Our flight-test group needs a large caged multirotor prototype: an experimental electric craft that lifts one light rider, or a dummy, indoors. We want to learn how it handles before deciding on a product.

1. Number: two a year.
2. Payload: 60 kg, on a bought 2 kg seat with two flat runners 420 mm apart. The seat mounts take 900 N downward.
3. Flight with that payload: at least 90 s of hover, and full thrust of at least 1.5 times the total weight. The craft should stay level if one motor stops.
4. Mass ready to fly, without seat and rider: 170 kg at most.
5. Room: 3.6 m by 2.5 m, and 1.05 m high without the seat. It must come apart with hand tools to pass a 1.25 m door.
6. Blades guarded all round at the sides, with at least 50 mm from the tips to anything fixed. Rider and helper need at least 1 m between guards to reach the seat from the side.
7. Supply below 60 V DC.
8. A level landing at 1 m/s with the power cut must not bend the frame. On the floor one person rolls the craft about.
9. Rider and helper can each stop all motors with one push.
10. Batteries come out for charging without tools, in units of 20 kg at most.
11. We will move equipment about often, with hand tools.
12. A flat-lying telemetry screen of up to 3 kg, VESA 75 or 100, that swings aside.
13. Dry indoor use.
14. Parts and outside work: about 25,000 euros a craft.

We are a small prototype workshop with the usual hand, machine, welding and printing equipment. Local firms offer casting, moulding, composites, sheet work, machining, forging, electronics and coating, and we buy from catalogues.

**Design reasoning**

**How much lift, and from how many rotors**

I start with weight. My first budget is 130 kg. Adding up the groups gives 139 kg, plus 11 kg of power leads, so I size everything for 150 kg empty. With seat and rider that is 212 kg, or 2,080 N.

Four large single rotors would fit the floor area and hover efficiently. Each would have to lift 520 N, and a 1.1 m propeller needs about 36 N m for that. Worse, one stopped motor leaves a corner with no lift. Eight separate rotors keep the spare motor, but with 762 mm propellers, 50 mm gaps and a 20 mm tube each side, a cage is at least 902 mm across. Four in a row make 3,608 mm, over the limit. Eight smaller ones in a ring round the seat put a rotor in the middle of each side, exactly where people must get in.

So I stack the rotors: four contra-rotating pairs, one at each corner. I estimate 440 N a rotor at 6,000 rpm, and 1.6 rotors' worth from a pair because the lower one works in the upper one's wash. Full thrust is 4 x 1.6 x 440 = 2,800 N. That is only 1.35 times the loaded weight. A larger propeller of the same shape needs torque in proportion to its diameter for the same thrust. Loaded hover takes 15.5 N m at 762 mm and would take 17.6 N m at 34 inches, more than my motor's 16 N m. It would also leave only 11 mm at the drums' posts, so I keep to 30 inches, but the shortfall must go. At the brief's 170 kg, which is 232 kg or 2,276 N loaded, a rotor has to give 1.5 x 2,276 / 6.4 = 533 N, or 25.4 N m at 6,600 rpm, plus what the drums' grilles take. That asks for stronger motors, controllers, fuses, contactors and packs, and for propellers rated above today's 6,500 rpm, at a cost in hover time. The motors' steady torque must rise too, since hover at 232 kg takes 17 N m against their 16 N m.

**Beams that press upward**

Two 60 x 60 slotted aluminium profiles, 3,240 mm long, carry two pairs each. They run under the bay's upper cross members, so lift presses the beams against the frame and the bolts only hold them up on the ground and in a landing. A pair pulls 704 N at 600 mm beyond the cross member: 422 N m. At the bolt holes, counting only the outer walls, the section modulus is about 6,200 mm³, so the stress is 68 MPa, or 83 MPa at 533 N a rotor. The alloy yields at about 170 MPa.

Bolts would crush the hollow profiles. Each therefore passes through a 10 mm sleeve, 0.5 mm shorter than the 90 mm stack, which stops the squeeze and takes the shear. With the phase leads unplugged, eight bolts and their sleeves come out to free both beams, and this is also how the craft passes the door.

A moulded composite hull would be lighter, but it needs tooling for two craft a year and has nowhere to move equipment to. The cost aim and the need to rearrange both point to catalogue profile: the bay is 30 mm slotted rail, sawn, with M8 threads in its end ports.

**One motor up, one motor down**

Two grooved blocks flank the beam, and a 3 mm stainless plate crosses them above and below. One motor stands and the other hangs. The blocks are 76 mm high against the beam's 60, which leaves 8 mm under each plate for the motor's screw heads. A dowel and a diamond pin square each block to the beam.

The motor is a bought stator and magnet kit, 94 x 48 mm, in turned housings. Its 16 N m steady means 16 / (2π x 0.047² x 0.048) = 24 kPa in the air gap; the peak is 21 N m. Drive is direct, so there is no reducer. Two 6002 bearings share one bore. The foot's bearing is fixed between circlips and takes the 440 N either way up; the other floats on a wave washer. In dry indoor use the motors can stay open to the downwash, which cools them.

All cone nuts have right-hand threads, so four would rely on thread locker alone, though six screws carry each propeller's torque. A lock wire therefore ties each of the eight nuts to one of its propeller's screws, whose heads are cross-drilled.

**Cages that close round a beam**

Once the motors and propellers are on the beam, a one-piece drum cannot pass over them, so each drum is two D-shaped halves that close from the sides. They bolt through short posts on the beam. Rings are rolled from 20 mm tube; the rest is sawn and notched 18 mm tube, TIG welded. Walls are 1.2 mm, and 1.5 mm where bolts cross. The halves are welded as a pair and then drilled in line. Loose acetal plugs locate the facing tube ends. A 0.5 mm polycarbonate sheet lines each half.

The drum is 990 mm across, so the tips clear the liner by 94 mm. The posts stand further in, and there the gap is 62 mm. Between the near and far drums 1,130 mm stays open. Above and below, the drums are open between the spokes: they stop someone walking into a blade, not an arm reaching down. So both faces need wire grilles that keep fingers off the blades; the lost thrust is to be measured.

**Standing, and coming down**

Castors on rigid legs would hammer the frame in a landing. I make each pair of legs with its tie rail into a trestle that two screws release. A free flight then ends on four inflated balls, each seated in a 6 mm plate across a corner of the lower storey. At 1 m/s I estimate 4 g, or 2.1 kN a ball. The deck rails then see about 231 N m from seat, trays and deck; over 2,080 mm³ that is 111 MPa. With the trestles off, the packs under the deck hang about 140 mm above the balls' lowest point.

**Power below 60 V**

Fourteen cells charged to 4.1 V each give 57.4 V; fifteen would pass 60. Eight 8 Ah packs sit four to a box, one box each side. I estimate 190 A a pack in loaded hover. Landing at 25% leaves at most 0.75 x 8 / 190 h, or 114 s.

A box carries 11.1 kg of packs, 0.9 kg of contactors and about 2 kg of sheet and fittings. Unplugged, and with two thumb screws out, it lifts off. Every pack has its own fuse and contactor. Leads of 25 mm² go through keyed plugs under the seat rails to two brass bars, stacked on a hung deck under a clear hood. Nothing on the deck stands above the seat rails' tops, at 435 mm. From the speed controllers, three phase leads a motor loop out to the beam with bullet connectors and run along it under two bands.

A guarded mushroom button on the left upper rail breaks the coil supply of both boxes. It lies within reach of the seat and of someone beside the craft. Its leads cross the left tray's edge, which would chafe them if they lay loose, so rubber edging is glued over it there and two clips hold them on the tray.

**Building and servicing it**

The lower storey comes first, then uprights and upper rails, cushions and seat rails. The deck goes in from below as a finished unit, then the loaded trays and boxes. Motors and propellers go on the beams before the drum halves close over them. Each finished beam slides under the cross members and is bolted. Last come the phase leads and the screen arm. To change a propeller, the phase leads that pass through the outer drum half are unplugged and that half comes off. Its bolts also hold the inner half, which must be supported meanwhile. The cone nut gets a new lock wire each time.

**Check against the brief**

None of the changes I still ask for is in the model below yet; all of them hold up its release.

- Payload and seat: met. The rails are 420 mm apart. With 450 N in the middle of a 380 mm span a rail sees 43 N m, or 21 MPa. Even if one deck rail takes all 900 N, it sees 135 N m, or 65 MPa, against a yield of 170 MPa.
- Hover: at most 114 s by estimate, to be tested. At 170 kg empty that falls to 114 x (212 / 232)^1.5 = 100 s, and a tenth of the thrust lost in the grilles would leave 85 s, so the new packs must hold more than 8 Ah. Charging to 4.1 V a cell instead of 4.2 V costs further charge, which they must make up as well.
- Thrust 1.5 times the weight: missed, 1.35 with the rider; 1.9 empty.
- One motor stopped: missed with the rider. Balanced thrust is 2 x 440 + 2 x 704 = 2,290 N against 2,080, which leaves no useful reserve for control. The stronger drives make it 5.2 x 533 = 2,770 N against 2,276 N, to be tested with a dummy. Empty it has 1.6 times its weight, to be tested.
- Mass: 150 kg by estimate before the changes I ask for. They may add 20 kg at most, and are still to be weighed.
- Room: met, 3,249 x 2,214 x 918 mm within 3,600 x 2,500 x 1,050 mm.
- Door: met. A beam with drums is about 1.01 m wide, the bay 1.09 m with its castors turned outward, and the door 1.25 m.
- Side guards, tip gap and access: met, 62 mm at the posts where 50 mm is asked, and 1,130 mm between drums where 1,000 mm is. But the rider has to climb over the beam, the side rail and a battery box or the controllers beside it: up to 660 mm high and about 300 mm across. A removable step with a handrail must bridge all that.
- Voltage: met, 57.4 V against 60 V.
- Landing: to be tested, by drops with a dummy.
- Rolling: the push is to be tested. With one wheel off the floor, two opposite castors carry 75 kg each, or 85 kg after the changes, against a rating of 100 kg. With the rider it would be up to 116 kg, so the craft is rolled empty. After a free flight it must first be lifted by about 170 mm to refit the trestles. That takes jacks and stands under the lower side rails, not hands.
- Stop: missed for the helper in flight. One button serves the rider and, while the craft is on the floor, a helper on the left; to be tested. Nobody may stand between the drums of a flying craft, so the helper needs a hand-held radio stop in the coil supply; the effect of a lost signal must be worked out.
- Batteries: met, about 14 kg a box of the 20 kg allowed, which comes out without tools. The larger packs must keep within that. Each box's lid, over the charge sockets, has two knurled screws, since plain ones would need a key.
- Rearranging: met, by slots and hammer nuts.
- Screen: both hole patterns fit. At the arm's full 355 mm, 3 kg bends the pole by 10 N m, or 8 MPa; the 3 mm foot and its weld are still to be proved under that load. The elbow swings 318 degrees with the bare plate, and less with a screen, which meets the pole sooner. A landing with the screen fitted is to be tested.
- Dry indoor use: met; the motors are unsealed.
- Cost: not costed; parts and outside work must be priced against the 25,000 euros before release. Catalogue profile, flat laser-cut sheet, sawn tube and no moulds serve it.

Some weak spots remain, and one needs a cure. The flight controller is single; a second, independent one must take over if it fails, and how it notices the failure has to be worked out. The battery lids' tongues stand 0.5 mm off their boxes and bend in under the screws. The drum bolts pass close to an edge in the posts' profile; a pull on a bolted post must show that it holds before release. Assembly is by hand throughout.

design.py (build123d, millimetres) builds the pieces and their assembly, and ends with product, the parts list, where each made piece names the folder of its shop programs. Its other words: bodies: what moves as one, the first standing still; joins: how the copies of a body hold; joints: a tree, each at 0 in the pose drawn; stops: copies that meet at the end of a range; cables: drawn only; order: each copy with the way it comes from, and how far; show: about six seconds of the product at work; carries: the load of its use; yearly: how many are made in a year; spec: the ratings, loads, sizes and flows of such a product; drives: what moves each axis; tools: tool points with their payload; balances: it walks, flies, swims or balances. Part 1 of 3:

FILE: design.py
"""Caged coaxial octocopter: two rotor beams, four tube drums and a slotted-rail bay."""
import functools
import math
from collections import namedtuple

from build123d import *


# ---------------------------------------------------------------- rotor beams
ROTOR_X, ROTOR_Y, BEAM_Z = 600, 1060, 600
BEAM, BEAM_LENGTH, BEAM_WALL, CORNER_R = 60, 3240, 2, 2  # beams, posts, blocks and rails are catalogue profiles
BEAM_SLOT_AT = 10  # two slots a face
Slot = namedtuple("Slot", "mouth lip wide shoulder floor deep")
SLOT_6 = Slot(6, 2, 11, 4, 6, 6.5)
SLOT_8 = Slot(8, 2, 16.5, 5, 9, 8.75)
POST_LENGTH, POST_BOLTS = 181, (31, 157)  # bolts: from the beam's face
CAP_T, MARKER, MARKER_T = 4, (50, 58), 0.5
CAP_RIBS = 0.1
CONNECTOR_LEG, CONNECTOR_SCREW = 25, 15
BLOCK_W, BLOCK_L, BLOCK_H, BLOCK_WALL, BLOCK_BACK = 36, 112, 76, 3, 6
BLOCK_GROOVES, BLOCK_TAP = (-28, 0, 28), 16
BLOCK_SCREWS = [(y, s * BEAM_SLOT_AT) for y in BLOCK_GROOVES[::2] for s in (-1, 1)]  # into the beam's slots, keyed through a groove's floor
BLOCK_DOWELS, DOWEL = (-38, 38), (6, 12)  # they square the rotor axis to the beam and carry its thrust
DIAMOND_HEAD, DIAMOND_SHANK, DIAMOND_LAND, DIAMOND_WAIST = (5.99, 7), (4, 6), 1, 5  # the second is a diamond pin DIN 6321 C, lands up and down, which gives along the beam
BLOCK_PIN_HOLES = (DOWEL[0], DIAMOND_SHANK[0] + 0.03)  # H7: the dowel is pressed in, the diamond pin bonded
BLOCK_PORTS = [(x, y) for x in (6, 30) for y in (-50, 50)]
PLATE_W, PLATE_L, PLATE_T = 156, 124, 3
BAND_AT, BAND_W = (190, 395), 44  # lead bands, from the rotor axis toward the bay

# ---------------------------------------------------------------- drums
RING_R, RING_Z, RING_D, TUBE_D = 485, 226, 20, 18
TUBE_WALL, BOLTED_WALL = 1.2, 1.5  # the end uprights, which the drum's bolts cross, have the thicker wall
SPLIT = 3  # between a drum's halves
UPRIGHT_PITCH = 30
COPE_PLAY, HORN = 0.25, 4  # the notcher's oversize; sawn ends stop HORN short of a node
NODE_MITRE, NODE_HORN = 15, 8  # uprights that share a node with a spoke or chord
CHORD_X = (BEAM + TUBE_D) / 2
CHORD_Y = math.sqrt(RING_R**2 - CHORD_X**2)
CHORD_SKEW = math.degrees(math.asin(CHORD_X / RING_R))
NODE_Y = CHORD_X * math.tan(math.radians(UPRIGHT_PITCH))
SPOKE_SPAN = RING_R - math.hypot(CHORD_X, NODE_Y)
RING_ARC = 180 - 2 * math.degrees(math.asin(SPLIT / 2 / (RING_R - RING_D / 2)))
POST_Y = CHORD_Y - BEAM_SLOT_AT
CAGE_BOLTS = [s * (BEAM / 2 + z) for s in (-1, 1) for z in POST_BOLTS]
PLUG_PIN, PLUG_PLAY = 10, (0.4, 2)  # in the inner half, and in the outer one that closes over all eight plugs at once
LINER_R, LINER_T, LINER_H, LINER_ARC = RING_R - TUBE_D / 2, 0.5, 424, 170
LINER_NOTCH = (32, 72, 6)  # lets the phase leads out
TIE_W, TIE_T, TIE_HOLE, TIE_Z, TIE_SPREAD = 3.6, 1.2, 6, 175, 10.5
RING_TIE_ANGLE, RING_TIE_Z = 80, 204.6
BUMPER_R, BUMPER_AT, BUMPER_ARC, BUMPER_TIES = 15, (7, -2), 110, (3, 28, 60, 100)

# ---------------------------------------------------------------- motor, z from its plate
BEARING_ID, BEARING_OD, BEARING_W, BEARING_BALL, BEARING_PARTING = 15, 32, 9, 4.8, (20.4, 21)  # 6002
BEARING_Z, CLIP_T, CLIP_GROOVE, CLIP_PLAY = 2, 1.2, (33.7, 1.3), 0.05  # the foot's bearing is fixed between two circlips DIN 472
WAVE_H = 2  # the other one floats on a wave washer, which takes up the stack's tolerances
CARRIER_D, CARRIER_H, CARRIER_LIP, CARRIER_MOUTH = 58, 64, 2, 27
SPIGOT_D, SPIGOT_H, SPIGOT_PLAY = 36, 2.5, 0.2  # centres the carrier in its plate
FOOT_PCD, FOOT_TAP, FOOT_DRILL = 48, 10.5, 13
STATOR_ID, STATOR_OD, STATOR_Z, STATOR_H, STATOR_TEETH = 42, 94, 16, 48, 24
KEY_PIN, KEY_R, KEY_RISE = (3, 16), 25, 6  # clocks the stator and takes its torque
TOOTH_W, YOKE_R, COIL_R, COIL_END = 4.4, 29, (30, 44), 3
AIR_GAP, POLES = 0.5, 28
CAN_OD, CAN_ID, CAN_SEAT, CAN_Z, CAN_H, CAN_EDGE = 106, 101, 103, 15, 59, 0.4
CAN_NOTCH, CAN_HOLE, CAN_HOLE_Z, CAN_WINDOWS = (50, 4), 4, 6, 3
CAN_HOLE_ANGLES = [360 / CAN_WINDOWS * (k + 0.5) + a for k in range(CAN_WINDOWS) for a in (-8, 8)]
CAN_PIN, CAN_PIN_ANGLES = (2, 6), [45 * (k + 0.5) for k in range(8)]  # spring pins, from the can into the bell
BELL_Z, BELL_RIM_Z, BELL_CROWN_Z, HUB_Z, HUB_D, BOSS_D = 68, CAN_Z + CAN_H, 76, 80, 50, 20
BOSS_Z, CAN_PIN_Z = CARRIER_H - CARRIER_LIP - WAVE_H, (BELL_Z + BELL_RIM_Z) / 2
VENT_D, VENT_PCD = 18, 72
SEAT_D, PILOT_D, SHAFT_TOP, SHAFT_HEAD, SHAFT_THREAD = 14, 10, 122, 4, 14
GUIDE_Z, GUIDE_PLAY = 69, 0.05  # from here up the bell slides on the pilot, which guides it before the magnets reach the stator
LEAD_OUT = (41, 6.5)  # radius and height at which the phase leads leave the winding
GUARD, GUARD_Y, GUARD_EAR, GUARD_SCREW_X = (35, 20, 13), 56, (54, 4), 22  # keeps them off the can and the plate's edge
PRESS = 0.03  # bell on shaft: it only centres; the cone nut holds it on, and the torque passes from bell to propeller
BOND = 0.05  # play of the bonded seats of stator, can and magnets
PROP_D, PROP_HUB, PROP_BOSS, PROP_PCD, PROP_SCREWS = 762, 28, 52, 34, 6
WASHER_D, WASHER_T = 46, 4
CONE_FLATS, CONE_TIP, CONE_H, CONE_FOOT, CONE_TAP, CONE_DRILL = 17, 10, 25, 8, 13, 16
WIRE, WIRE_HOLE, WIRE_R, WIRE_Z = 0.8, 1.4, 8.2, 3.5  # lock wire, through a corner of the cone nut and the head of a propeller screw
SPACER_H, SPACER_EDGE = BOSS_Z - BEARING_Z - 2 * BEARING_W, 0.3
# radius, chord, thickness, twist
BLADE = [(8, 84, 27.5, 0), (22, 69, 27, 0), (38, 61, 24.5, 4), (58, 62, 19.5, 13), (86, 67, 14, 21), (120, 68, 10, 21), (165, 65, 8, 16), (210, 59, 7, 13),
         (255, 52, 5.5, 11), (295, 43, 4.5, 9), (330, 33, 3.5, 8), (357, 22, 2.6, 8), (374, 12, 1.8, 7), (PROP_D / 2, 4, 1, 7)]
# name: (side, end, hand of the upper rotor, blade angles upper and lower); hand 1 turns anticlockwise seen from above
STATIONS = {"near left": (-1, -1, -1, 52, 110), "near right": (1, -1, 1, 33, 69),
            "far left": (-1, 1, 1, 33, 64), "far right": (1, 1, -1, 53, 20)}

# ---------------------------------------------------------------- bay
RAIL, PORT_D, PORT_TAP, SINK_D, SINK_DEEP = 30, 6.8, 22, 14, 9  # 30 series, slot 8
RAIL_WEB, WASHER_6 = 6, (6.4, 12, 1.6)
BAY_Y, CROSS_LENGTH = 460, 1250
CORNER_X = ROTOR_X - BEAM / 2 - RAIL / 2
TOP_Z = BEAM_Z + BEAM / 2 + RAIL / 2
FLOOR_Z = 405  # top of the lower storey
UNDER_Z = FLOOR_Z - 2 * RAIL
LOW_SIDE_X, DECK_RAIL_Y, SEAT_RAIL_X = CORNER_X - RAIL, 190, 210
LEG_X, TIE_RAIL_Z, CASTOR_H = 310, 285, 135
WHEEL_D, WHEEL_W, CASTOR_TRAIL = 80, 24, 38
GUSSET, GUSSET_W, GUSSET_FLANGE, GUSSET_WEB, GUSSET_TOE, GUSSET_HOLE, GUSSET_FILLET = 85, 28, 5, 4, 9, 50, 7
BOLT_PLATE = (50, 26, 3)
SADDLE = (BEAM, 30, 8)  # under the beam, it leads the bolts' pull into the side walls
SLEEVE_ROOM = 0.5  # more than the two profiles' heights scatter, so the bolts always clamp the profiles; the sleeves take the shear and stop a crush
SLEEVE, SLEEVE_HOLE = (7, 10, BEAM + RAIL - SLEEVE_ROOM), 10.2  # bore, outside, length
BALL_D, BALL_X, BALL_Y, BALL_HOLE = 184, 450, 375, 100
SEAT_PLATE, SEAT_PLATE_T = (150, 170), 6  # held along two edges, it carries the landing from its ball into the rails
SEAT_PLATE_AT = (LOW_SIDE_X + RAIL / 2 - SEAT_PLATE[0] / 2, BAY_Y + RAIL / 2 - SEAT_PLATE[1] / 2)
SEAT_PLATE_SCREWS = [(410, BAY_Y), (495, BAY_Y), (LOW_SIDE_X, 325)]
BALL_Z = UNDER_Z - SEAT_PLATE_T - math.sqrt(BALL_D**2 - BALL_HOLE**2) / 2
STRAP_W, STRAP_T = 22, 1.5
# holes: (along the rail, across it, the face that the screw enters)
Rail = namedtuple("Rail", "cells length sunk sleeved tapped screw", defaults=((), (), False, 8))
RAILS = {
    "Cross member": Rail(1, CROSS_LENGTH, [(x, 0, "+Z") for x in (-CORNER_X, 0, CORNER_X)],
                         [(s * ROTOR_X + t * BEAM_SLOT_AT, 0, "+Z") for s in (-1, 1) for t in (-1, 1)]),
    "Upper side rail": Rail(1, 2 * BAY_Y - RAIL),
    "Bay upright": Rail(1, TOP_Z - RAIL / 2 - FLOOR_Z, tapped=True),
    "Lower cross member": Rail(2, 2 * CORNER_X + RAIL, [(x, 0, "-Z") for x in (-CORNER_X, 0, CORNER_X)] + [(s * LEG_X, 0, "+Z") for s in (-1, 1)]
                               + [(s * LOW_SIDE_X, t * RAIL / 2, "-Y") for s in (-1, 1) for t in (-1, 1)]),
    "Lower side rail": Rail(2, 2 * BAY_Y - RAIL, [(s * DECK_RAIL_Y, RAIL / 2, "-Y") for s in (-1, 1)], tapped=True),
    "Deck rail": Rail(1, 2 * LOW_SIDE_X - RAIL, tapped=True),
    "Seat rail": Rail(1, 2 * BAY_Y + RAIL, [(y, 0, "+Z") for y in (-BAY_Y, -DECK_RAIL_Y, DECK_RAIL_Y, BAY_Y)], screw=6),
    "Leg": Rail(1, UNDER_Z - CASTOR_H, [(TIE_RAIL_Z - (UNDER_Z + CASTOR_H) / 2, 0, "+Z")], tapped=True),
    "Tie rail": Rail(1, 2 * LEG_X - RAIL, tapped=True),
}
CLEAR = {3: 3.4, 4: 4.5, 5: 5.5, 6: 6.6, 8: 9}  # clearance holes

# ---------------------------------------------------------------- power and avionics
TRAY_X, TRAY_Y, TRAY_T = (325, 535), 425, 2
TRAY_Z = FLOOR_Z + TRAY_T
TRAY_SCREWS = [(x, s * DECK_RAIL_Y) for x in (345, 490) for s in (-1, 1)]
DECK_X, DECK_Y, DECK_T, DECK_SPACER = 190, DECK_RAIL_Y + RAIL / 2, 3, (16, 30)  # it hangs under the deck rails, so that all on it stays below the seat
DECK_Z = FLOOR_Z - RAIL - DECK_SPACER[1]
DECK_SCREWS = [(s * 110, t * DECK_RAIL_Y) for s in (-1, 1) for t in (-1, 1)]
BOX_X, BOX_W, BOX_L, BOX_H, BOX_T, BOX_BEND = 412, 165, 300, 198, 1.5, 1.5
BOX_FOOT, BOX_FOOT_Y, THUMB_Y = (150, 40, 3), 156, 164  # two thumb screws free a box for charging or changing
LID_SKIRT, LID_TONGUE, LID_SCREW, LID_PLAY = 24, (70, 95), 80, (1.5, 0.5)
HANDLE, HANDLE_T, HANDLE_BEND = (110, 22, 16, 25), 3, 3  # span, width, rise, foot
BOX_PORT, BOX_PORT_Z = 30, 130
PACK, PACK_X, PAD_T = (105, 66, 165), 21, 3
PACK_YS = [(k - 1.5) * (PACK[1] + PAD_T) for k in range(4)]
PACK_STRAPS, STRAP_SLOT = [y + 17 for y in PACK_YS], (STRAP_W + 4, 4)
LEAD_D, LEAD_PITCH, LEAD_LANE = 10, 14, 10.2  # 25 mm2 silicone cable: in pairs, and side by side
CONTACTOR, CONTACTOR_X, CONTACTOR_HOLES, CONTACTOR_SOCKET = (42, 50, 50), -56, 30, (10, LEAD_PITCH, 12)  # sockets: off its middle, and high
CONTACTOR_YS = [y - LEAD_PITCH / 2 for y in PACK_YS]
CONTACTOR_SCREWS = [(CONTACTOR_X, y + s * CONTACTOR_HOLES / 2) for y in CONTACTOR_YS for s in (-1, 1)]
ESC, ESC_X, ESC_YS, ESC_HOLES, ESC_LEAD_Z, PHASE_PITCH, PULSE_Y = (150, 75, 38), 445, (375, 285), 70, 22, 20, 26
BULLET_AT, BULLET = 40, (16, 46)  # the phase leads part this far from their speed controller
LUG_W, LUG_T, LUG_BARREL, LUG_REACH = 18, 3, 13, (13, 35)
FUSE_BLADE, FUSE_BODY, FUSE_HOLES = (70, 22, 4.8), (25.4, 22), 47  # class T, 225 to 400 A
POWER_PLUG, PLUG_NOSE, PLUG_CUP = (30, 36, 19), (14, 28, 14), 16  # each half; its nose, round on one side as a key; where its leads end
SOCKET_EARS, SOCKET_SCREW = (16, 66, 3), 26  # all power leads pass under the seat rails, through sockets that are screwed there
PLUG_X, PLUG_Z = SEAT_RAIL_X + POWER_PLUG[0] / 2, FLOOR_Z - LEAD_D  # where the halves meet
BUS, BUS_Y, BUS_PITCH, BUS_WAYS, BUS_END_TAP = (20, 240, 12), 42, 28, 8, 10
BUS_Z = (12, 44)  # the minus bar, and the plus bar over it: their middles above the deck
BARRIER_W, BARRIER_Z, GUARD_T = 130, 35, 2  # clear sheet between the bars, and as a hood over them
HOOD_BEND, HOOD_GAP, HOOD_SLOT = 4, 2, (11, 69)  # slots: too narrow for a finger, and their height above the deck
STAND, STAND_POCKET, STAND_PLAY, STAND_SCREW_X, INSERT = (184, 15, 77), 6, 0.4, 70, (5, 8)
BAR_WASHER = (5.3, 10, 0.5)  # bore, outside, thickness: it keeps the screw tight as the stand creeps; drawn flat
BAR_SINK = (10.5, 6.5)  # across, deep: the bars' screws are live, so their heads lie where no finger or dropped tool meets them
STAND_Y = BUS[1] / 2 - STAND_POCKET + STAND[1] / 2  # from the bars' middle
BOARD, BOARD_AT, BOARD_HOLES, BOARD_LIFT = (120, 80, 1.6), (55, -130), (110, 70), 7
NEAR_PLUGS = [*[f"left esc {k}" for k in range(4)], "pack A", "pack B", *[f"right esc {k}" for k in (3, 2, 1, 0)]]
BOARD_PLUGS = {"left box": (-36, 31), "left loop": (-20, 31), "right loop": (-8, 31), "lamp": (4, 31), "right box": (36, 31),
               "controller": (-52, -7), "power A": (-52, 21), "power B": (-42, 21), **{name: (10 * k - 45, -31) for k, name in enumerate(NEAR_PLUGS)}}
CONTROLLER, CONTROLLER_AT, DAMPER_T = (50, 82, 16), (-50, -135), 6
RECEIVER, RECEIVER_AT = (28, 46, 14), (-100, -135)
AVIONICS_PACK, AVIONICS_PACKS = (34, 105, 25), {"pack A": (30, -140), "pack B": (80, -140)}  # strapped under the deck
# The rider's panel lies on the left upper rail, where a helper beside the craft reaches it too
PANEL, PANEL_AT, PANEL_SCREWS, PANEL_HOLE = (85, 160, 3), (-CORNER_X + 27.5, -262), (-60, 60), 22.5
LOOP_LIFT, CLIP_XS, EDGING = 3, (-350, -490), (6, 20, 1)  # the panel's leads lie this high over the left tray; edging: depth, length, wall
SWITCH_X, SWITCH_YS, STOP_GUARD = 12.5, {"Stop button": 48, "Warning lamp": -8, "Key switch": -52}, (56, 2, 22)  # guard: across, wall, high

# ---------------------------------------------------------------- monitor arm
CLAMP_W, CLAMP_TOP, CLAMP_DROP, CLAMP_T, CLAMP_BEND, CLAMP_CORNER = 90, 55, 97, 3, 2, 8
CLAMP_FRONT_X, CLAMP_TOP_X, CLAMP_SPARE, CLAMP_VENT = 22, 32, 60, 8
POLE_D, POLE_WALL, POLE_H, POLE_Y = 32, 2, 252, 22
LINK_Z, LINK_H, LINK_W, COLLAR_D, KNUCKLE_D = 676, 32, 26, 48, 40
INNER_LINK, OUTER_LINK, INNER_ANGLE, OUTER_ANGLE = 210, 145, 12, -28
LINK_POCKET, LINK_FILLET = (18, 24), 8  # width, depth
ELBOW_H, ELBOW_SINK, PIVOT_D, DISC_T = 42, 18, 8.3, 1.5
DISC_D, HEAD_BOSS = KNUCKLE_D - 2, 4  # the boss lifts a monitor's screw heads over the link, and its back over the elbow
SPRING_T, SPRING_H = 0.9, 1.05  # a disc spring set 0.2 down presses with 800 N: 2.5 N m of friction
ELBOW_RANGE = [-119, 199]  # the monitor plate meets the pole at both ends, a few degrees sooner or later as it is turned
ELBOW_SCREW, HEAD_SCREW, JAM_SCREW = 55, 20, 8
VESA, VESA_T, VESA_LOBE, VESA_HUB = (75, 100), 2, 18, 56

FACES = {"+X": (1, 0, 0), "-X": (-1, 0, 0), "+Y": (0, 1, 0), "-Y": (0, -1, 0), "+Z": (0, 0, 1), "-Z": (0, 0, -1)}
UP, DOWN = FACES["+Z"], FACES["-Z"]
ON_Z = (Align.CENTER, Align.CENTER, Align.MIN)
UNDER = (Align.CENTER, Align.CENTER, Align.MAX)


def at(point, z=UP, x=None):
    return Location(Plane(origin=point, z_dir=z, x_dir=x))


def polar(r, degrees):
    return r * math.cos(math.radians(degrees)), r * math.sin(math.radians(degrees))


def turned(outline):
    """A half section of (radius, z) corners, to revolve about Z."""
    with BuildSketch(Plane.XZ) as half:
        with BuildLine():
            Polyline(*outline, close=True)
        make_face()
    return half.sketch


def drill_point(d):
    return d / 2 / math.tan(math.radians(59))


# ================================================================ slotted profiles
def slot_outline(slot, face, across):
    half = [(face + 1, slot.mouth), (face - slot.lip, slot.mouth), (face - slot.lip, slot.wide), (face - slot.shoulder, slot.wide), (face - slot.deep, slot.floor)]
    return [(x, across + w / 2) for x, w in half] + [(x, across - w / 2) for x, w in reversed(half)]


@functools.cache
def beam_section():
    backing = Slot(SLOT_6.wide + 2 * BEAM_WALL, 1, SLOT_6.wide + 2 * BEAM_WALL, SLOT_6.shoulder + 0.8, SLOT_6.floor + 1.6, SLOT_6.deep + BEAM_WALL)
    with BuildSketch() as section:
        RectangleRounded(BEAM, BEAM, CORNER_R)
        RectangleRounded(BEAM - 2 * BEAM_WALL, BEAM - 2 * BEAM_WALL, 1, mode=Mode.SUBTRACT)
        for across in (-BEAM_SLOT_AT, BEAM_SLOT_AT):
            back = slot_outline(backing, BEAM / 2, across)
            with PolarLocations(0, 4):
                Polygon(*back[2:-2], align=None)
                Polygon(*slot_outline(SLOT_6, BEAM / 2, across), align=None, mode=Mode.SUBTRACT)
    return section.sketch


def rail_ports(cells):
    return [(k - (cells - 1) / 2) * RAIL for k in range(cells)]


@functools.cache
def rail_section(cells):
    with BuildSketch() as section:
        RectangleRounded(RAIL, cells * RAIL, CORNER_R)
        with PolarLocations(0, 2):
            for across in rail_ports(cells):
                Polygon(*slot_outline(SLOT_8, RAIL / 2, across), align=None, mode=Mode.SUBTRACT)
        with PolarLocations(0, 2, start_angle=90):
            Polygon(*slot_outline(SLOT_8, cells * RAIL / 2, 0), align=None, mode=Mode.SUBTRACT)
        with Locations(*[(0, y) for y in rail_ports(cells)]):
            Circle(PORT_D / 2, mode=Mode.SUBTRACT)
        with GridLocations(RAIL - 6.8, cells * RAIL - 6.8, 2, 2):
            Circle(1.8, mode=Mode.SUBTRACT)
        if cells == 2:
            half = [(13, -4.7), (13, 4.7), (9, 4.7), (5, 8.7)]
            Polygon(*half, *[(-x, y) for x, y in half[:1:-1]], *[(-x, -y) for x, y in half], *[(x, -y) for x, y in half[:1:-1]], align=None, mode=Mode.SUBTRACT)
            Rectangle(RAIL_WEB, RAIL - PORT_D - 2)  # from core to core, under the frame screws
    return section.sketch


def rail_mouth(spec, hole):
    """Where a cross hole enters a rail that lies along X."""
    x, across, face = hole
    way = Vector(FACES[face])
    return at(Vector(x, across, way.Z * spec.cells * RAIL / 2) if way.Z else Vector(x, way.Y * RAIL / 2, across), way)


def rail(name):
    spec = RAILS[name]
    with BuildPart() as part:
        extrude(Plane.YZ * rail_section(spec.cells), spec.length / 2, both=True)
        for hole in spec.sunk:
            with Locations(rail_mouth(spec, hole)):
                CounterBoreHole(CLEAR[spec.screw] / 2, SINK_D / 2, SINK_DEEP, spec.cells * RAIL)
        for hole in spec.sleeved:
            with Locations(rail_mouth(spec, hole)):
                Hole(SLEEVE_HOLE / 2, RAIL)
        if spec.tapped:
            with Locations(*[at((s * spec.length / 2, 0, z), (s, 0, 0)) for s in (-1, 1) for z in rail_ports(spec.cells)]):
                Hole(4, PORT_TAP)  # M8
    return part.part


def make_cross_member():
    return rail("Cross member")


def make_upper_side_rail():
    return rail("Upper side rail")


def make_bay_upright():
    return rail("Bay upright")


def make_lower_cross_member():
    return rail("Lower cross member")


def make_lower_side_rail():
    return rail("Lower side rail")


def make_deck_rail():
    return rail("Deck rail")


def make_seat_rail():
    return rail("Seat rail")


def make_leg():
    return rail("Leg")


def make_tie_rail():
    return rail("Tie rail")


BEAM_DOWELS, DOWEL_PLAY = [s * ROTOR_Y + y for s in (-1, 1) for y in BLOCK_DOWELS], 0.03
BEAM_BAY_HOLES = [(t * BEAM_SLOT_AT, s * BAY_Y) for s in (-1, 1) for t in (-1, 1)]


def make_beam():
    with BuildPart() as part:
        extrude(Plane.XZ * beam_section(), BEAM_LENGTH / 2, both=True)
        with Locations(*[at((0, y, 0), FACES["+X"]) for y in BEAM_DOWELS]):
            Hole((DOWEL[0] + DOWEL_PLAY) / 2, BEAM)
        with Locations(*BEAM_BAY_HOLES):
            Hole(SLEEVE_HOLE / 2, BEAM)
    return part.part


def make_post():
    with BuildPart() as part:
        extrude(beam_section(), POST_LENGTH)
        with Locations(*[at((0, BEAM_SLOT_AT, z), FACES["+X"]) for z in POST_BOLTS]):
            Hole(CLEAR[6] / 2, BEAM)
    return part.part


def block_section():
    with BuildSketch() as section:
        with Locations((BLOCK_W / 2, 0)):
            RectangleRounded(BLOCK_W, BLOCK_L, 1)
            with Locations(((BLOCK_BACK - BLOCK_WALL) / 2, 0)):
                RectangleRounded(BLOCK_W - BLOCK_BACK - BLOCK_WALL, BLOCK_L - 24, 2, mode=Mode.SUBTRACT)
            with GridLocations(0, BLOCK_L, 1, 2):
                RectangleRounded(10, 16, 2, mode=Mode.SUBTRACT)
        with Locations(*[(BLOCK_W - 4, y) for y in BLOCK_GROOVES]):
            Rectangle(6, 12)
        with Locations(*[(BLOCK_W, y) for y in BLOCK_GROOVES]):
            RectangleRounded(8, 6, 1, mode=Mode.SUBTRACT)
        with Locations(*BLOCK_PORTS):
            Circle(2.1, mode=Mode.SUBTRACT)
    return section.sketch


def make_motor_block():
    with BuildPart() as part:
        extrude(block_section(), BLOCK_H / 2, both=True)
        with Locations(*[at((0, y, z), FACES["+X"]) for y, z in BLOCK_SCREWS]):
            Hole(CLEAR[5] / 2, BLOCK_W)
        for y, d in zip(BLOCK_DOWELS, BLOCK_PIN_HOLES):
            with Locations(at((0, y, 0), FACES["+X"])):
                Hole(d / 2, BLOCK_BACK + 1)
        with Locations(*[(x, y, s * BLOCK_H / 2) for x, y in BLOCK_PORTS for s in (-1, 1)]):
            Hole(2.5, BLOCK_TAP)  # M5
    return part.part


def make_gusset():
    with BuildPart() as part:
        with BuildSketch(Plane.XY.offset(-GUSSET_W / 2)):
            Polygon((0, 0), (GUSSET, 0), (GUSSET, GUSSET_TOE), (GUSSET_TOE, GUSSET), (0, GUSSET), align=None)
        extrude(amount=GUSSET_W)
        with BuildSketch(Plane.XY.offset(-GUSSET_W / 2)):
            with Locations((GUSSET_FLANGE + GUSSET, GUSSET_FLANGE + GUSSET)):
                RectangleRounded(2 * GUSSET, 2 * GUSSET, GUSSET_FILLET)
        extrude(amount=GUSSET_W - GUSSET_WEB, mode=Mode.SUBTRACT)
        with Locations(at((GUSSET_HOLE, 0, 0), FACES["+Y"]), at((0, GUSSET_HOLE, 0), FACES["+X"])):
            Hole(CLEAR[6] / 2, GUSSET_FLANGE)
    return part.part


# ================================================================ drum tubes, each along X
def notches(kind):
    """Tube ends: (node, axis of the notch, diameter of the tube that it meets)."""
    if kind == "chord":
        return [((s * CHORD_Y, 0, 0), (*polar(1, 90 - s * CHORD_SKEW), 0), RING_D) for s in (-1, 1)]
    if kind == "spoke":
        return [((0, 0, 0), (*polar(1, 90 - UPRIGHT_PITCH), 0), TUBE_D), ((SPOKE_SPAN, 0, 0), (0, 1, 0), RING_D)]
    if kind == "stub":
        return [((CHORD_X, 0, 0), (0, 1, 0), TUBE_D)]
    skew = CHORD_SKEW if kind == "end upright" else 0
    return [((s * RING_Z, 0, 0), (0, *polar(1, skew)), RING_D) for s in (-1, 1)]


# sawn ends: (x, mitre, bevel) at the start and at the end
SAWN = {
    "chord": ((HORN - CHORD_Y, 0, 0), (CHORD_Y - HORN, 0, 0)),
    "spoke": ((HORN, UPRIGHT_PITCH, 0), (SPOKE_SPAN - HORN, 0, 0)),
    "stub": ((SPLIT / 2, 0, 0), (CHORD_X - HORN, 0, 0)),
    "upright": ((HORN - RING_Z, 0, 0), (RING_Z - HORN, 0, 0)),
    "node upright": ((NODE_HORN - RING_Z, 0, NODE_MITRE), (RING_Z - NODE_HORN, 0, -NODE_MITRE)),
    "end upright": ((NODE_HORN - RING_Z, 0, NODE_MITRE), (RING_Z - NODE_HORN, 0, -NODE_MITRE)),
}


def tube(kind, bolts=(), wall=TUBE_WALL):
    start, end = SAWN[kind]
    with BuildPart() as part:
        with BuildSketch(Plane.YZ.offset(start[0] - TUBE_D)):
            Circle(TUBE_D / 2)
            Circle(TUBE_D / 2 - wall, mode=Mode.SUBTRACT)
        extrude(amount=end[0] - start[0] + 2 * TUBE_D)
        for (x, mitre, bevel), keep in ((start, Keep.TOP), (end, Keep.BOTTOM)):
            split(bisect_by=Plane((x, 0, 0), z_dir=(1, -math.tan(math.radians(mitre)), -math.tan(math.radians(bevel)))), keep=keep)
        for node, axis, d in notches(kind):
            with Locations(at(node, axis)):
                Hole((d + COPE_PLAY) / 2, 2 * TUBE_D)
        for x in bolts:
            with Locations(at((x, 0, 0), FACES["+Y"])):
                Hole(CLEAR[6] / 2, TUBE_D)
    return part.part


def make_chord():
    return tube("chord")


def make_spoke():
    return tube("spoke")


def make_stub():
    return tube("stub")


def make_upright():
    return tube("upright")


def make_node_upright():
    return tube("node upright")


def make_end_upright():
    return tube("end upright", CAGE_BOLTS, BOLTED_WALL)


def make_half_ring():
    with BuildPart() as part:
        with BuildSketch(Plane.XZ.rotated((0, 0, -RING_ARC / 2))):
            with Locations((RING_R, 0)):
                Circle(RING_D / 2)
                Circle(RING_D / 2 - TUBE_WALL, mode=Mode.SUBTRACT)
        revolve(axis=Axis.Z, revolution_arc=RING_ARC)
    return part.part


def plug_half(d, play):
    pin, tip = d / 2 - TUBE_WALL - play / 2, SPLIT / 2 + PLUG_PIN
    return [(d / 2, SPLIT / 2), (pin, SPLIT / 2), (pin, tip - 4), (pin - 2, tip), (0, tip)]


def plug_outline(d):
    return plug_half(d, PLUG_PLAY[1]) + [(r, -z) for r, z in reversed(plug_half(d, PLUG_PLAY[0]))]


def make_ring_plug():
    with BuildPart() as part:
        revolve(turned(plug_outline(RING_D)), Axis.Z)  # the pins in the tubes
    return part.part


def make_stub_plug():
    with BuildPart() as part:
        revolve(turned(plug_outline(TUBE_D)), Axis.Z)
    return part.part


UPRIGHT_ANGLES = [k * UPRIGHT_PITCH for k in range(-2, 3)]
LINER_HOLES = ([(a + s * math.degrees(TIE_SPREAD / LINER_R), t * TIE_Z) for a in UPRIGHT_ANGLES for s in (-1, 1) for t in (-1, 1)]
               + [(s * RING_TIE_ANGLE, t * RING_TIE_Z) for s in (-1, 1) for t in (-1, 1)])


def make_liner():
    with BuildPart() as part:
        with BuildSketch(Plane.XZ.rotated((0, 0, -LINER_ARC / 2))):
            with Locations((LINER_R - LINER_T / 2, 0)):
                Rectangle(LINER_T, LINER_H)
        revolve(axis=Axis.Z, revolution_arc=LINER_ARC)
        with Locations(*[at((*polar(LINER_R, a), z), (*polar(1, a), 0)) for a, z in LINER_HOLES]):
            Hole(TIE_HOLE / 2, 2)
        with BuildSketch(Plane((*polar(LINER_R, LINER_ARC / 2), 0), x_dir=UP, z_dir=(*polar(1, LINER_ARC / 2), 0))):
            RectangleRounded(LINER_NOTCH[1], 2 * LINER_NOTCH[0], LINER_NOTCH[2])
        extrude(amount=4, both=True, mode=Mode.SUBTRACT)
    return part.part


# ================================================================ motor and propeller clamp
GUARD_SCREWS = [(s * GUARD_SCREW_X, GUARD_Y) for s in (-1, 1)]


def make_motor_plate():
    with BuildPart() as part:
        with BuildSketch():
            RectangleRounded(PLATE_W, PLATE_L, 2)
        extrude(amount=PLATE_T)
        Hole((SPIGOT_D + SPIGOT_PLAY) / 2)
        with PolarLocations(FOOT_PCD / 2, 4, 45):
            Hole(CLEAR[5] / 2)
        with Locations(*[(s * (BEAM / 2 + x), y) for x, y in BLOCK_PORTS for s in (-1, 1)]):
            Hole(CLEAR[5] / 2)
        with Locations(*GUARD_SCREWS):
            Hole(2)  # M4
    return part.part


def make_lead_guard():
    with BuildPart() as part:
        with BuildSketch(Plane.XZ) as section:
            Rectangle(GUARD[0], GUARD[2], align=(Align.CENTER, Align.MIN))
            fillet(section.vertices().group_by(Axis.Y)[-1], 4)
            Rectangle(*GUARD_EAR, align=(Align.CENTER, Align.MIN))
            with Locations((0, LEAD_OUT[1])):
                SlotOverall(3 * LEAD_LANE, LEAD_LANE, mode=Mode.SUBTRACT)
        extrude(amount=GUARD[1] / 2, both=True)
        with GridLocations(2 * GUARD_SCREW_X, 0, 2, 1):
            Hole(CLEAR[4] / 2)
    return part.part


SEAT_R = (STATOR_ID - BOND) / 2
CARRIER_FOOT = [(SPIGOT_D / 2 - 0.5, -SPIGOT_H), (SPIGOT_D / 2, 0.5 - SPIGOT_H), (SPIGOT_D / 2, 0), (CARRIER_D / 2 - 0.5, 0), (CARRIER_D / 2, 0.5)]
CARRIER_SEAT = [(SEAT_R - 1, CARRIER_H), (SEAT_R, CARRIER_H - 1), (SEAT_R, STATOR_Z), (CARRIER_D / 2, STATOR_Z)]
CARRIER_INSIDE = [(BEARING_OD / 2 + 0.5, -SPIGOT_H), (BEARING_OD / 2, 0.5 - SPIGOT_H), (BEARING_OD / 2, CARRIER_H - CARRIER_LIP),
                  (CARRIER_MOUTH / 2, CARRIER_H - CARRIER_LIP), (CARRIER_MOUTH / 2, CARRIER_H)]
CLIP_GROOVES = (BEARING_Z - CLIP_T, BEARING_Z + BEARING_W + CLIP_T + CLIP_PLAY - CLIP_GROOVE[1])  # their flanks toward the foot


def make_stator_carrier():
    with BuildPart() as part:
        revolve(turned(CARRIER_FOOT + CARRIER_SEAT[::-1] + CARRIER_INSIDE[::-1]), Axis.Z)  # one H7 seat for both 6002 bearings
        with Locations(*[(0, 0, z) for z in CLIP_GROOVES]):
            Cylinder(CLIP_GROOVE[0] / 2, CLIP_GROOVE[1], align=ON_Z, mode=Mode.SUBTRACT)
        with PolarLocations(FOOT_PCD / 2, 4, 45):
            Hole(2.1, FOOT_DRILL)
            Hole(2.5, FOOT_TAP)  # M5
        with Locations((0, KEY_R)):
            Hole(KEY_PIN[0] / 2)  # H7
    return part.part


SHAFT_FOOT = BEARING_Z - SHAFT_HEAD
SHAFT_OUTLINE = [(BOSS_D / 2, SHAFT_FOOT), (BOSS_D / 2, BEARING_Z), (BEARING_ID / 2, BEARING_Z), (BEARING_ID / 2, BOSS_Z - 1),
                 ((SEAT_D + PRESS) / 2, BOSS_Z - 0.2), ((SEAT_D + PRESS) / 2, GUIDE_Z - 2), (SEAT_D / 2 - 0.5, GUIDE_Z - 1),
                 (PILOT_D / 2, GUIDE_Z - 1), (PILOT_D / 2, SHAFT_TOP - 1), (PILOT_D / 2 - 1, SHAFT_TOP)]


def make_motor_shaft():
    with BuildPart() as part:
        revolve(turned([(0, SHAFT_FOOT), *SHAFT_OUTLINE, (0, SHAFT_TOP)]), Axis.Z)  # M10 at the tip
    return part.part


INNER_SPACER = (BEARING_ID + 0.1, 19)  # bore, outside


def make_inner_spacer():
    with BuildPart() as part:
        Cylinder(INNER_SPACER[1] / 2, SPACER_H, align=ON_Z)
        Hole(INNER_SPACER[0] / 2)
        chamfer(part.edges().filter_by(GeomType.CIRCLE), SPACER_EDGE)
    return part.part


def radial(r, angles, z):
    """Mouths round a cylinder about Z, each facing outward."""
    return [at((*polar(r, a), z), (*polar(1, a), 0)) for a in angles]


RIM_R, GUIDE_R = (CAN_SEAT - BOND) / 2, (PILOT_D + GUIDE_PLAY) / 2
BELL_UNDERSIDE = [(BOSS_D / 2, BOSS_Z), (BOSS_D / 2, BELL_Z), (RIM_R - 0.3, BELL_Z), (RIM_R, BELL_Z + 0.3)]
BELL_CROWN = [(HUB_D / 2 - 0.5, HUB_Z), (HUB_D / 2, HUB_Z - 0.5), (HUB_D / 2, BELL_CROWN_Z), (RIM_R - 5, BELL_CROWN_Z), (RIM_R, BELL_RIM_Z)]
BELL_BORE = [(SEAT_D / 2 + 0.5, BOSS_Z), (SEAT_D / 2, BOSS_Z + 0.5), (SEAT_D / 2, GUIDE_Z), (GUIDE_R + 0.5, GUIDE_Z), (GUIDE_R, GUIDE_Z + 0.5), (GUIDE_R, HUB_Z)]


def make_motor_bell():
    with BuildPart() as part:
        revolve(turned(BELL_UNDERSIDE + BELL_CROWN[::-1] + BELL_BORE[::-1]), Axis.Z)
        with PolarLocations(VENT_PCD / 2, PROP_SCREWS, 30):
            Hole(VENT_D / 2)
        with PolarLocations(PROP_PCD / 2, PROP_SCREWS):
            Hole(2.5)  # M5
        with Locations(*radial(CAN_OD / 2, CAN_PIN_ANGLES, CAN_PIN_Z)):
            Hole(CAN_PIN[0] / 2, CAN_PIN[1] + 0.5)
    return part.part


CAN_STEP = BELL_Z - CAN_Z  # the bell sits on it, flush with the rim


def make_motor_can():
    with BuildPart() as part:
        Cylinder(CAN_OD / 2, CAN_H, align=ON_Z)
        with Locations((0, 0, CAN_H)):
            CounterBoreHole(CAN_ID / 2, CAN_SEAT / 2, CAN_H - CAN_STEP)
        ends = part.edges().filter_by(GeomType.CIRCLE).group_by(Axis.Z)
        chamfer(ends[0] + ends[-1], CAN_EDGE)
        with PolarLocations(CAN_ID / 2, CAN_WINDOWS):
            Box(CAN_NOTCH[0] / 2, *CAN_NOTCH, align=ON_Z, mode=Mode.SUBTRACT)
        with Locations(*radial(CAN_OD / 2, CAN_HOLE_ANGLES, CAN_HOLE_Z)):
            Hole(CAN_HOLE / 2, 6)
        with Locations(*radial(CAN_OD / 2, CAN_PIN_ANGLES, CAN_PIN_Z - CAN_Z)):
            Hole(CAN_PIN[0] / 2, 6)
    return part.part


def make_propeller_washer():
    with BuildPart() as part:
        Cylinder(WASHER_D / 2, WASHER_T, align=ON_Z)
        chamfer(part.edges().filter_by(GeomType.CIRCLE).sort_by(Axis.Z)[-1], 0.5)
        Hole(PILOT_D / 2 + 0.05)
        with PolarLocations(PROP_PCD / 2, PROP_SCREWS):
            Hole(CLEAR[5] / 2)
    return part.part


CONE_OUTLINE = [(CONE_FLATS / 2 + 2, CONE_FOOT - 1.2), (CONE_FLATS / 2 - 0.2, CONE_FOOT), (CONE_TIP / 2, CONE_H)]


def make_cone_nut():
    with BuildPart() as part:
        with BuildSketch():
            RegularPolygon(CONE_FLATS / 2, 6, major_radius=False)
        extrude(amount=CONE_H)
        bore = [(0, CONE_DRILL + drill_point(8.5)), (4.25, CONE_DRILL), (4.25, CONE_TAP), (PILOT_D / 2, CONE_TAP), (PILOT_D / 2, 0)]  # M10
        revolve(turned([(CONE_OUTLINE[0][0], 0), *CONE_OUTLINE, (0, CONE_H), *bore]), Axis.Z, mode=Mode.INTERSECT)
        with Locations(*[at((*polar(WIRE_R, a), WIRE_Z), (*polar(1, a + 90), 0)) for a in (0, 120, 240)]):
            Hole(WIRE_HOLE / 2)  # across every second corner, for lock wire
    return part.part


def stator():
    with BuildPart() as part:
        with BuildSketch():
            Circle(STATOR_OD / 2)
            Circle(COIL_R[1] + 0.5, mode=Mode.SUBTRACT)
            with PolarLocations(STATOR_OD / 2, STATOR_TEETH, 180 / STATOR_TEETH):
                Rectangle(8, 2.4, mode=Mode.SUBTRACT)
            with PolarLocations((YOKE_R + COIL_R[1]) / 2, STATOR_TEETH):
                Rectangle(COIL_R[1] - YOKE_R + 2, TOOTH_W)
            Circle(YOKE_R)
            Circle(STATOR_ID / 2, mode=Mode.SUBTRACT)
        extrude(amount=STATOR_H)
        with Locations((0, KEY_R)):
            Hole(KEY_PIN[0] / 2 + 0.1, KEY_RISE + 1)
    return part.part


def winding():
    """The 24 coils as one ring"""
    inner, outer = COIL_R
    with BuildPart() as part:
        with BuildSketch(Plane.XZ):
            with Locations(((inner + outer) / 2, STATOR_H / 2)):
                Rectangle(outer - inner, STATOR_H + 2 * COIL_END)
        revolve(axis=Axis.Z)
        with PolarLocations((inner + outer) / 2, STATOR_TEETH):
            Box(outer - inner + 2, TOOTH_W, STATOR_H, align=ON_Z, mode=Mode.SUBTRACT)
        with Locations((0, 0, STATOR_H / 2)):
            with PolarLocations(outer, STATOR_TEETH, 180 / STATOR_TEETH):
                Box(2 * (outer - inner - 2), 1.2, 2 * STATOR_H, mode=Mode.SUBTRACT)
        with Locations((0, LEAD_OUT[0] - 4, 1 - STATOR_Z)):
            Box(3 * LEAD_LANE + 1, 8, STATOR_Z - COIL_END, align=ON_Z)
    return part.part


def magnet_ring():
    """The 28 magnets as one ring"""
    with BuildPart() as part:
        with BuildSketch():
            Circle((CAN_ID - BOND) / 2)
            Circle(STATOR_OD / 2 + AIR_GAP, mode=Mode.SUBTRACT)
            with PolarLocations(STATOR_OD / 2 + AIR_GAP, POLES):
                Rectangle(4, 1.6, mode=Mode.SUBTRACT)
        extrude(amount=BELL_Z - STATOR_Z)  # it butts on the bell
    return part.part


def bearing_ring(inner):
    """The shields and the row of balls are one with the outer ring"""
    bore, outside = (BEARING_ID, BEARING_PARTING[0]) if inner else (BEARING_PARTING[1], BEARING_OD)
    with BuildPart() as part:
        with BuildSketch(Plane.XZ):
            with Locations((bore / 2, 0)):
                Rectangle((outside - bore) / 2, BEARING_W, align=Align.MIN)
            with Locations(((BEARING_ID + BEARING_OD) / 4, BEARING_W / 2)):
                Circle(BEARING_BALL / 2 + 0.1 * inner, mode=Mode.SUBTRACT if inner else Mode.ADD)
        revolve(axis=Axis.Z)
    return part.part


def circlip():
    """DIN 472, for a 32 mm bore."""
    outer = CLIP_GROOVE[0] / 2
    with BuildPart() as part:
        with BuildSketch():
            Circle(outer)
            with Locations((0.5, 0)):
                Circle(outer - 2.7, mode=Mode.SUBTRACT)
            with PolarLocations(outer - 2.8, 2, -20, 80):
                Circle(2.6)
                Circle(1.25, mode=Mode.SUBTRACT)
            with Locations((outer, 0)):
                Rectangle(12, 6, mode=Mode.SUBTRACT)
        extrude(amount=CLIP_T)
    return part.part


def aerofoil(radius, chord, thick, twist):
    """A blade section with its leading edge toward +Y; round at the root, cambered further out."""
    shaped = min(max(radius - PROP_BOSS / 2, 0) / 80, 1)
    points = []
    for k in range(16):
        u, v = polar(1, k * 22.5)
        across, rise = u * chord / 2, v * thick / 2 * (1 + 0.55 * shaped * u) + 0.03 * shaped * chord * v * v
        points.append(Vector(radius, across, rise).rotate(Axis.X, twist))
    return Face(Wire([Edge.make_spline(points, periodic=True, parameters=list(range(17)))]))


@functools.cache
def propeller(hand):
    with BuildPart() as blade:
        loft([aerofoil(*row) for row in BLADE])
    with BuildPart() as part:
        with BuildSketch(Plane.XZ) as hub:
            Rectangle(PROP_BOSS / 2 + 6, PROP_HUB, align=(Align.MIN, Align.CENTER))
            fillet(hub.vertices().group_by(Axis.X)[-1], 8)
        revolve(axis=Axis.Z)
        with PolarLocations(0, 3):
            add(blade.part)
        Hole(PILOT_D / 2 + 0.03)
        with PolarLocations(PROP_PCD / 2, PROP_SCREWS):
            Hole(CLEAR[5] / 2, PROP_HUB)
        if hand < 0:
            mirror(about=Plane.XZ, mode=Mode.REPLACE)
    return part.part


# ================================================================ sheet pieces
def make_marker():
    with BuildPart() as part:
        Box(*MARKER, MARKER_T, align=ON_Z)
    return part.part


def make_bolt_plate():
    with BuildPart() as part:
        with BuildSketch():
            RectangleRounded(*BOLT_PLATE[:2], 3)
        extrude(amount=BOLT_PLATE[2])
        with GridLocations(2 * BEAM_SLOT_AT, 0, 2, 1):
            Hole(CLEAR[6] / 2)
    return part.part


def make_beam_saddle():
    with BuildPart() as part:
        Box(*SADDLE, align=ON_Z)
        with GridLocations(2 * BEAM_SLOT_AT, 0, 2, 1):
            Hole(CLEAR[6] / 2)
    return part.part


def make_beam_sleeve():
    with BuildPart() as part:
        Cylinder(SLEEVE[1] / 2, SLEEVE[2], align=ON_Z)
        chamfer(part.edges().filter_by(GeomType.CIRCLE), SPACER_EDGE)
        Hole(SLEEVE[0] / 2)
    return part.part


def make_cushion_seat():
    """Ties a corner of the lower storey and cups the cushion ball."""
    with BuildPart() as part:
        with BuildSketch():
            RectangleRounded(*SEAT_PLATE, 6)
            with Locations(Vector(BALL_X, BALL_Y) - SEAT_PLATE_AT):
                Circle(BALL_HOLE / 2, mode=Mode.SUBTRACT)
            with Locations(*[Vector(p) - SEAT_PLATE_AT for p in SEAT_PLATE_SCREWS]):
                Circle(CLEAR[6] / 2, mode=Mode.SUBTRACT)
        extrude(amount=SEAT_PLATE_T / 2, both=True)
    return part.part


ESC_SCREWS = [(ESC_X + t * ESC_HOLES / 2, s * y) for s in (-1, 1) for y in ESC_YS for t in (-1, 1)]
PACK_SLOTS = [(PACK_X + s * (PACK[0] + STRAP_SLOT[1] - 1) / 2, y) for y in PACK_STRAPS for s in (-1, 1)]
CLINCH_HOLES = {4: 5.4, 5: 6.4}


def make_tray():
    with BuildPart() as part:
        with BuildSketch():
            with Locations((sum(TRAY_X) / 2, 0)):
                RectangleRounded(TRAY_X[1] - TRAY_X[0], 2 * TRAY_Y, 10)
            for spots, d in ((TRAY_SCREWS, CLEAR[6]), (ESC_SCREWS, CLEAR[4]), ([(BOX_X, t * THUMB_Y) for t in (-1, 1)], CLINCH_HOLES[5])):
                with Locations(*spots):
                    Circle(d / 2, mode=Mode.SUBTRACT)
        extrude(amount=TRAY_T)
    return part.part


STAND_SCREWS = [(s * STAND_SCREW_X, t * STAND_Y) for t in (-1, 1) for s in (-1, 1)]  # from the bars' middle
BOARD_POSTS = [(BOARD_AT[0] + s * BOARD_HOLES[0] / 2, BOARD_AT[1] + t * BOARD_HOLES[1] / 2) for s in (-1, 1) for t in (-1, 1)]
STANDOFF_D = 4.2


def make_deck():
    with BuildPart() as part:
        with BuildSketch():
            RectangleRounded(2 * DECK_X, 2 * DECK_Y, 6)
            for spots, d in ((DECK_SCREWS, CLEAR[6]), ([(x, BUS_Y + y) for x, y in STAND_SCREWS], CLEAR[4]), (BOARD_POSTS, STANDOFF_D)):
                with Locations(*spots):
                    Circle(d / 2, mode=Mode.SUBTRACT)
            with Locations(*AVIONICS_PACKS.values()):
                with GridLocations(AVIONICS_PACK[0] + STRAP_SLOT[1] - 1, 0, 2, 1):
                    SlotOverall(*STRAP_SLOT, rotation=90, mode=Mode.SUBTRACT)
        extrude(amount=DECK_T)
    return part.part


def make_switch_panel():
    with BuildPart() as part:
        with BuildSketch():
            RectangleRounded(*PANEL[:2], 10)
            with Locations(*[(-CORNER_X - PANEL_AT[0], y) for y in PANEL_SCREWS]):
                Circle(CLEAR[6] / 2, mode=Mode.SUBTRACT)
            with Locations(*[(SWITCH_X, y) for y in SWITCH_YS.values()]):
                Circle(PANEL_HOLE / 2, mode=Mode.SUBTRACT)
        extrude(amount=PANEL[2])
    return part.part


def folded(corners, t, inner):
    """The edge view of a bent strip, from the corners of its middle line."""
    with BuildSketch() as edge:
        with BuildLine():
            FilletPolyline(*corners, radius=inner + t / 2)
        trace(line_width=t)
    return edge.sketch.clean()


SHELL_W, SHELL_H = BOX_W - 2 * BOX_T, BOX_H - 2


def make_box_shell():
    y, z = (BOX_L - BOX_T) / 2, BOX_T / 2
    with BuildPart() as part:
        extrude(Plane.YZ * folded([(-y, SHELL_H), (-y, z), (y, z), (y, SHELL_H)], BOX_T, BOX_BEND), SHELL_W / 2, both=True)
        with Locations(at((0, 0, BOX_H - LID_SCREW), FACES["+Y"])):
            Hole(CLINCH_HOLES[4] / 2)
        with BuildSketch():
            with Locations(*CONTACTOR_SCREWS):
                Circle(CLEAR[5] / 2)
            with Locations(*PACK_SLOTS):
                SlotOverall(*STRAP_SLOT, rotation=90)
        extrude(amount=BOX_T, mode=Mode.SUBTRACT)
    return part.part


def make_box_foot():
    with BuildPart() as part:
        with BuildSketch():
            RectangleRounded(*BOX_FOOT[:2], 6)
            with Locations((0, THUMB_Y - BOX_FOOT_Y)):
                Circle(CLEAR[5] / 2, mode=Mode.SUBTRACT)
        extrude(amount=BOX_FOOT[2])
    return part.part


def box_wall(ports):
    with BuildPart() as part:
        with BuildSketch():
            RectangleRounded(BOX_L, BOX_H, BOX_BEND + BOX_T, align=(Align.CENTER, Align.MIN))
            for y in ports:
                with Locations((y, BOX_PORT_Z)):
                    Circle(BOX_PORT / 2, mode=Mode.SUBTRACT)
        extrude(amount=BOX_T)
    return part.part


def make_box_wall():
    return box_wall([])


def make_box_port_wall():
    return box_wall(PACK_YS)


LID_INSIDE = (BOX_W + 2 * LID_PLAY[0], BOX_L + 2 * LID_PLAY[1])
LID_FLANGES = [v - 2 * BOX_BEND - 2 for v in LID_INSIDE]  # their lengths leave a relief at each corner

def make_box_lid():
    x, y, z = (LID_INSIDE[0] + BOX_T) / 2, (LID_INSIDE[1] + BOX_T) / 2, BOX_T / 2
    with BuildPart() as part:
        extrude(Plane.YZ * folded([(-y, -LID_TONGUE[1]), (-y, z), (y, z), (y, -LID_TONGUE[1])], BOX_T, BOX_BEND), LID_FLANGES[0] / 2, both=True)
        with Locations(*[(s * (LID_TONGUE[0] + BOX_W) / 2, 0, -LID_SKIRT) for s in (-1, 1)]):
            Box(BOX_W, 2 * BOX_L, BOX_H, align=UNDER, mode=Mode.SUBTRACT)
        extrude(Plane.XZ * folded([(-x, -LID_SKIRT), (-x, z), (x, z), (x, -LID_SKIRT)], BOX_T, BOX_BEND), LID_FLANGES[1] / 2, both=True)
        with Locations(at((0, 0, -LID_SCREW), FACES["+Y"])):
            Hole(CLEAR[4] / 2)
    return part.part


def make_box_handle():
    span, width, rise, foot = HANDLE
    half = [(span / 2, rise + HANDLE_T / 2), (span / 2 + rise, HANDLE_T / 2), (span / 2 + rise + foot, HANDLE_T / 2)]
    with BuildPart() as part:
        extrude(Plane.YZ * folded([(-y, z) for y, z in reversed(half)] + half, HANDLE_T, HANDLE_BEND), width / 2, both=True)
    return part.part


def pad(x, y, t):
    with BuildPart() as part:
        with BuildSketch():
            RectangleRounded(x, y, 3)
        extrude(amount=t)
    return part.part


def make_pack_pad():
    return pad(PACK[0], 2 * PACK_YS[-1] + PACK[1], PAD_T)


def make_pack_divider():
    """Gives when a pack swells."""
    return pad(PACK[0], PACK[2], PAD_T)


def make_avionics_pad():
    return pad(*AVIONICS_PACK[:2], PAD_T)


def make_damper_pad():
    return pad(*CONTROLLER[:2], DAMPER_T)


# ================================================================ bus bars and board
BUS_STATIONS = [(k - (BUS_WAYS - 1) / 2) * BUS_PITCH for k in range(BUS_WAYS)]


def make_bus_bar():
    with BuildPart() as part:
        Box(*BUS)
        with Locations(*[(0, y) for y in BUS_STATIONS]):
            Hole(4)  # M8, for the lugs and fuses
        with Locations(*[at((0, t * BUS[1] / 2, 0), (0, t, 0)) for t in (-1, 1)]):
            Hole(2.1, BUS_END_TAP + 3)
            Hole(2.5, BUS_END_TAP)  # M5
    return part.part


STAND_INSERTS = [at((s * STAND_SCREW_X, 0, z), way) for z, way in ((0, DOWN), (STAND[2], UP)) for s in (-1, 1)]
BAR_MOUTHS = [at((0, -STAND[1] / 2, z), FACES["-Y"]) for z in BUS_Z]


def make_bus_stand():
    """Holds the bars and the barrier by their ends, and closes an end of the hood"""
    with BuildPart() as part:
        Box(*STAND, align=ON_Z)
        fillet(part.edges().filter_by(Axis.Y), HOOD_BEND + 0.5)
        for z, width, height in ((BUS_Z[0], BUS[0], BUS[2]), (BUS_Z[1], BUS[0], BUS[2]), (BARRIER_Z, BARRIER_W, GUARD_T)):
            with Locations((0, STAND[1] / 2, z)):
                Box(width + STAND_PLAY, 2 * STAND_POCKET, height + STAND_PLAY, mode=Mode.SUBTRACT)
        with Locations(*BAR_MOUTHS):
            CounterBoreHole(CLEAR[5] / 2, BAR_SINK[0] / 2, BAR_SINK[1])
        with Locations(*STAND_INSERTS):
            Hole(INSERT[0] / 2, INSERT[1] + 2)
    return part.part


def make_bus_barrier():
    with BuildPart() as part:
        Box(BARRIER_W, BUS[1] - 1, GUARD_T)
    return part.part


HOOD_W, HOOD_L = STAND[0] + STAND_PLAY, 2 * STAND_Y + STAND[1]  # inside


def make_bus_hood():
    x, z = (HOOD_W + GUARD_T) / 2, STAND[2] + GUARD_T / 2
    with BuildPart() as part:
        extrude(Plane.XZ * folded([(-x, HOOD_GAP), (-x, z), (x, z), (x, HOOD_GAP)], GUARD_T, HOOD_BEND), HOOD_L / 2, both=True)
        with BuildSketch(Plane.YZ):
            with Locations(*[(y, 0) for y in BUS_STATIONS]):
                SlotOverall(2 * HOOD_SLOT[1], HOOD_SLOT[0], rotation=90)
        extrude(amount=HOOD_W, both=True, mode=Mode.SUBTRACT)
        with Locations(*STAND_SCREWS):
            Hole(CLEAR[4] / 2)
    return part.part


def make_interface_board():
    with BuildPart() as part:
        Box(*BOARD, align=ON_Z)
        with GridLocations(*BOARD_HOLES, 2, 2):
            Hole(1.6)
    return part.part


# ================================================================ monitor arm
def make_arm_foot():
    """Its inside corner lies on the cross member's outer top edge."""
    t = CLAMP_T / 2
    with BuildPart() as part:
        extrude(Plane.YZ * folded([(-t, -CLAMP_DROP), (-t, t), (CLAMP_TOP, t)], CLAMP_T, CLAMP_BEND), CLAMP_W / 2, both=True)
        fillet(part.edges().filter_by(Axis.Y).group_by(Axis.Z)[0] + part.edges().filter_by(Axis.Z).group_by(Axis.Y)[-1], CLAMP_CORNER)
        with Locations(*[at((s * CLAMP_FRONT_X, 0, -z), FACES["+Y"]) for s in (-1, 1) for z in (RAIL / 2, CLAMP_SPARE)], *[(s * CLAMP_TOP_X, RAIL / 2) for s in (-1, 1)]):
            Hole(CLEAR[6] / 2, CLAMP_T)
        with Locations((0, POLE_Y)):
            Hole(CLAMP_VENT / 2, CLAMP_T)  # vents the pole
    return part.part


def make_pole():
    with BuildPart() as part:
        Cylinder(POLE_D / 2, POLE_H, align=ON_Z)
        Hole(POLE_D / 2 - POLE_WALL)
    return part.part


def link_outline(span, root_d):
    with BuildSketch() as outline:
        Circle(root_d / 2)
        Rectangle(span, LINK_W, align=(Align.MIN, Align.CENTER))
        with Locations((span, 0)):
            Circle(KNUCKLE_D / 2)
        fillet(outline.vertices().filter_by(lambda v: abs(abs(v.Y) - LINK_W / 2) < 0.01), LINK_FILLET)
    return outline.sketch


def link_pocket(span):
    with BuildSketch() as pocket:
        with Locations((span / 2, 0)):
            SlotOverall(span - COLLAR_D - 8, LINK_POCKET[0])
    return pocket.sketch


def make_inner_link():
    with BuildPart() as part:
        extrude(link_outline(INNER_LINK, COLLAR_D), LINK_H)
        extrude(link_pocket(INNER_LINK), LINK_POCKET[1], mode=Mode.SUBTRACT)
        Hole(POLE_D / 2 + 0.1)
        with Locations((INNER_LINK, 0)):
            Hole(4)  # M8
        with Locations(at((-COLLAR_D / 2, 0, LINK_H / 2), FACES["-X"])):
            Hole(4, COLLAR_D / 2)  # M8 set screw
    return part.part
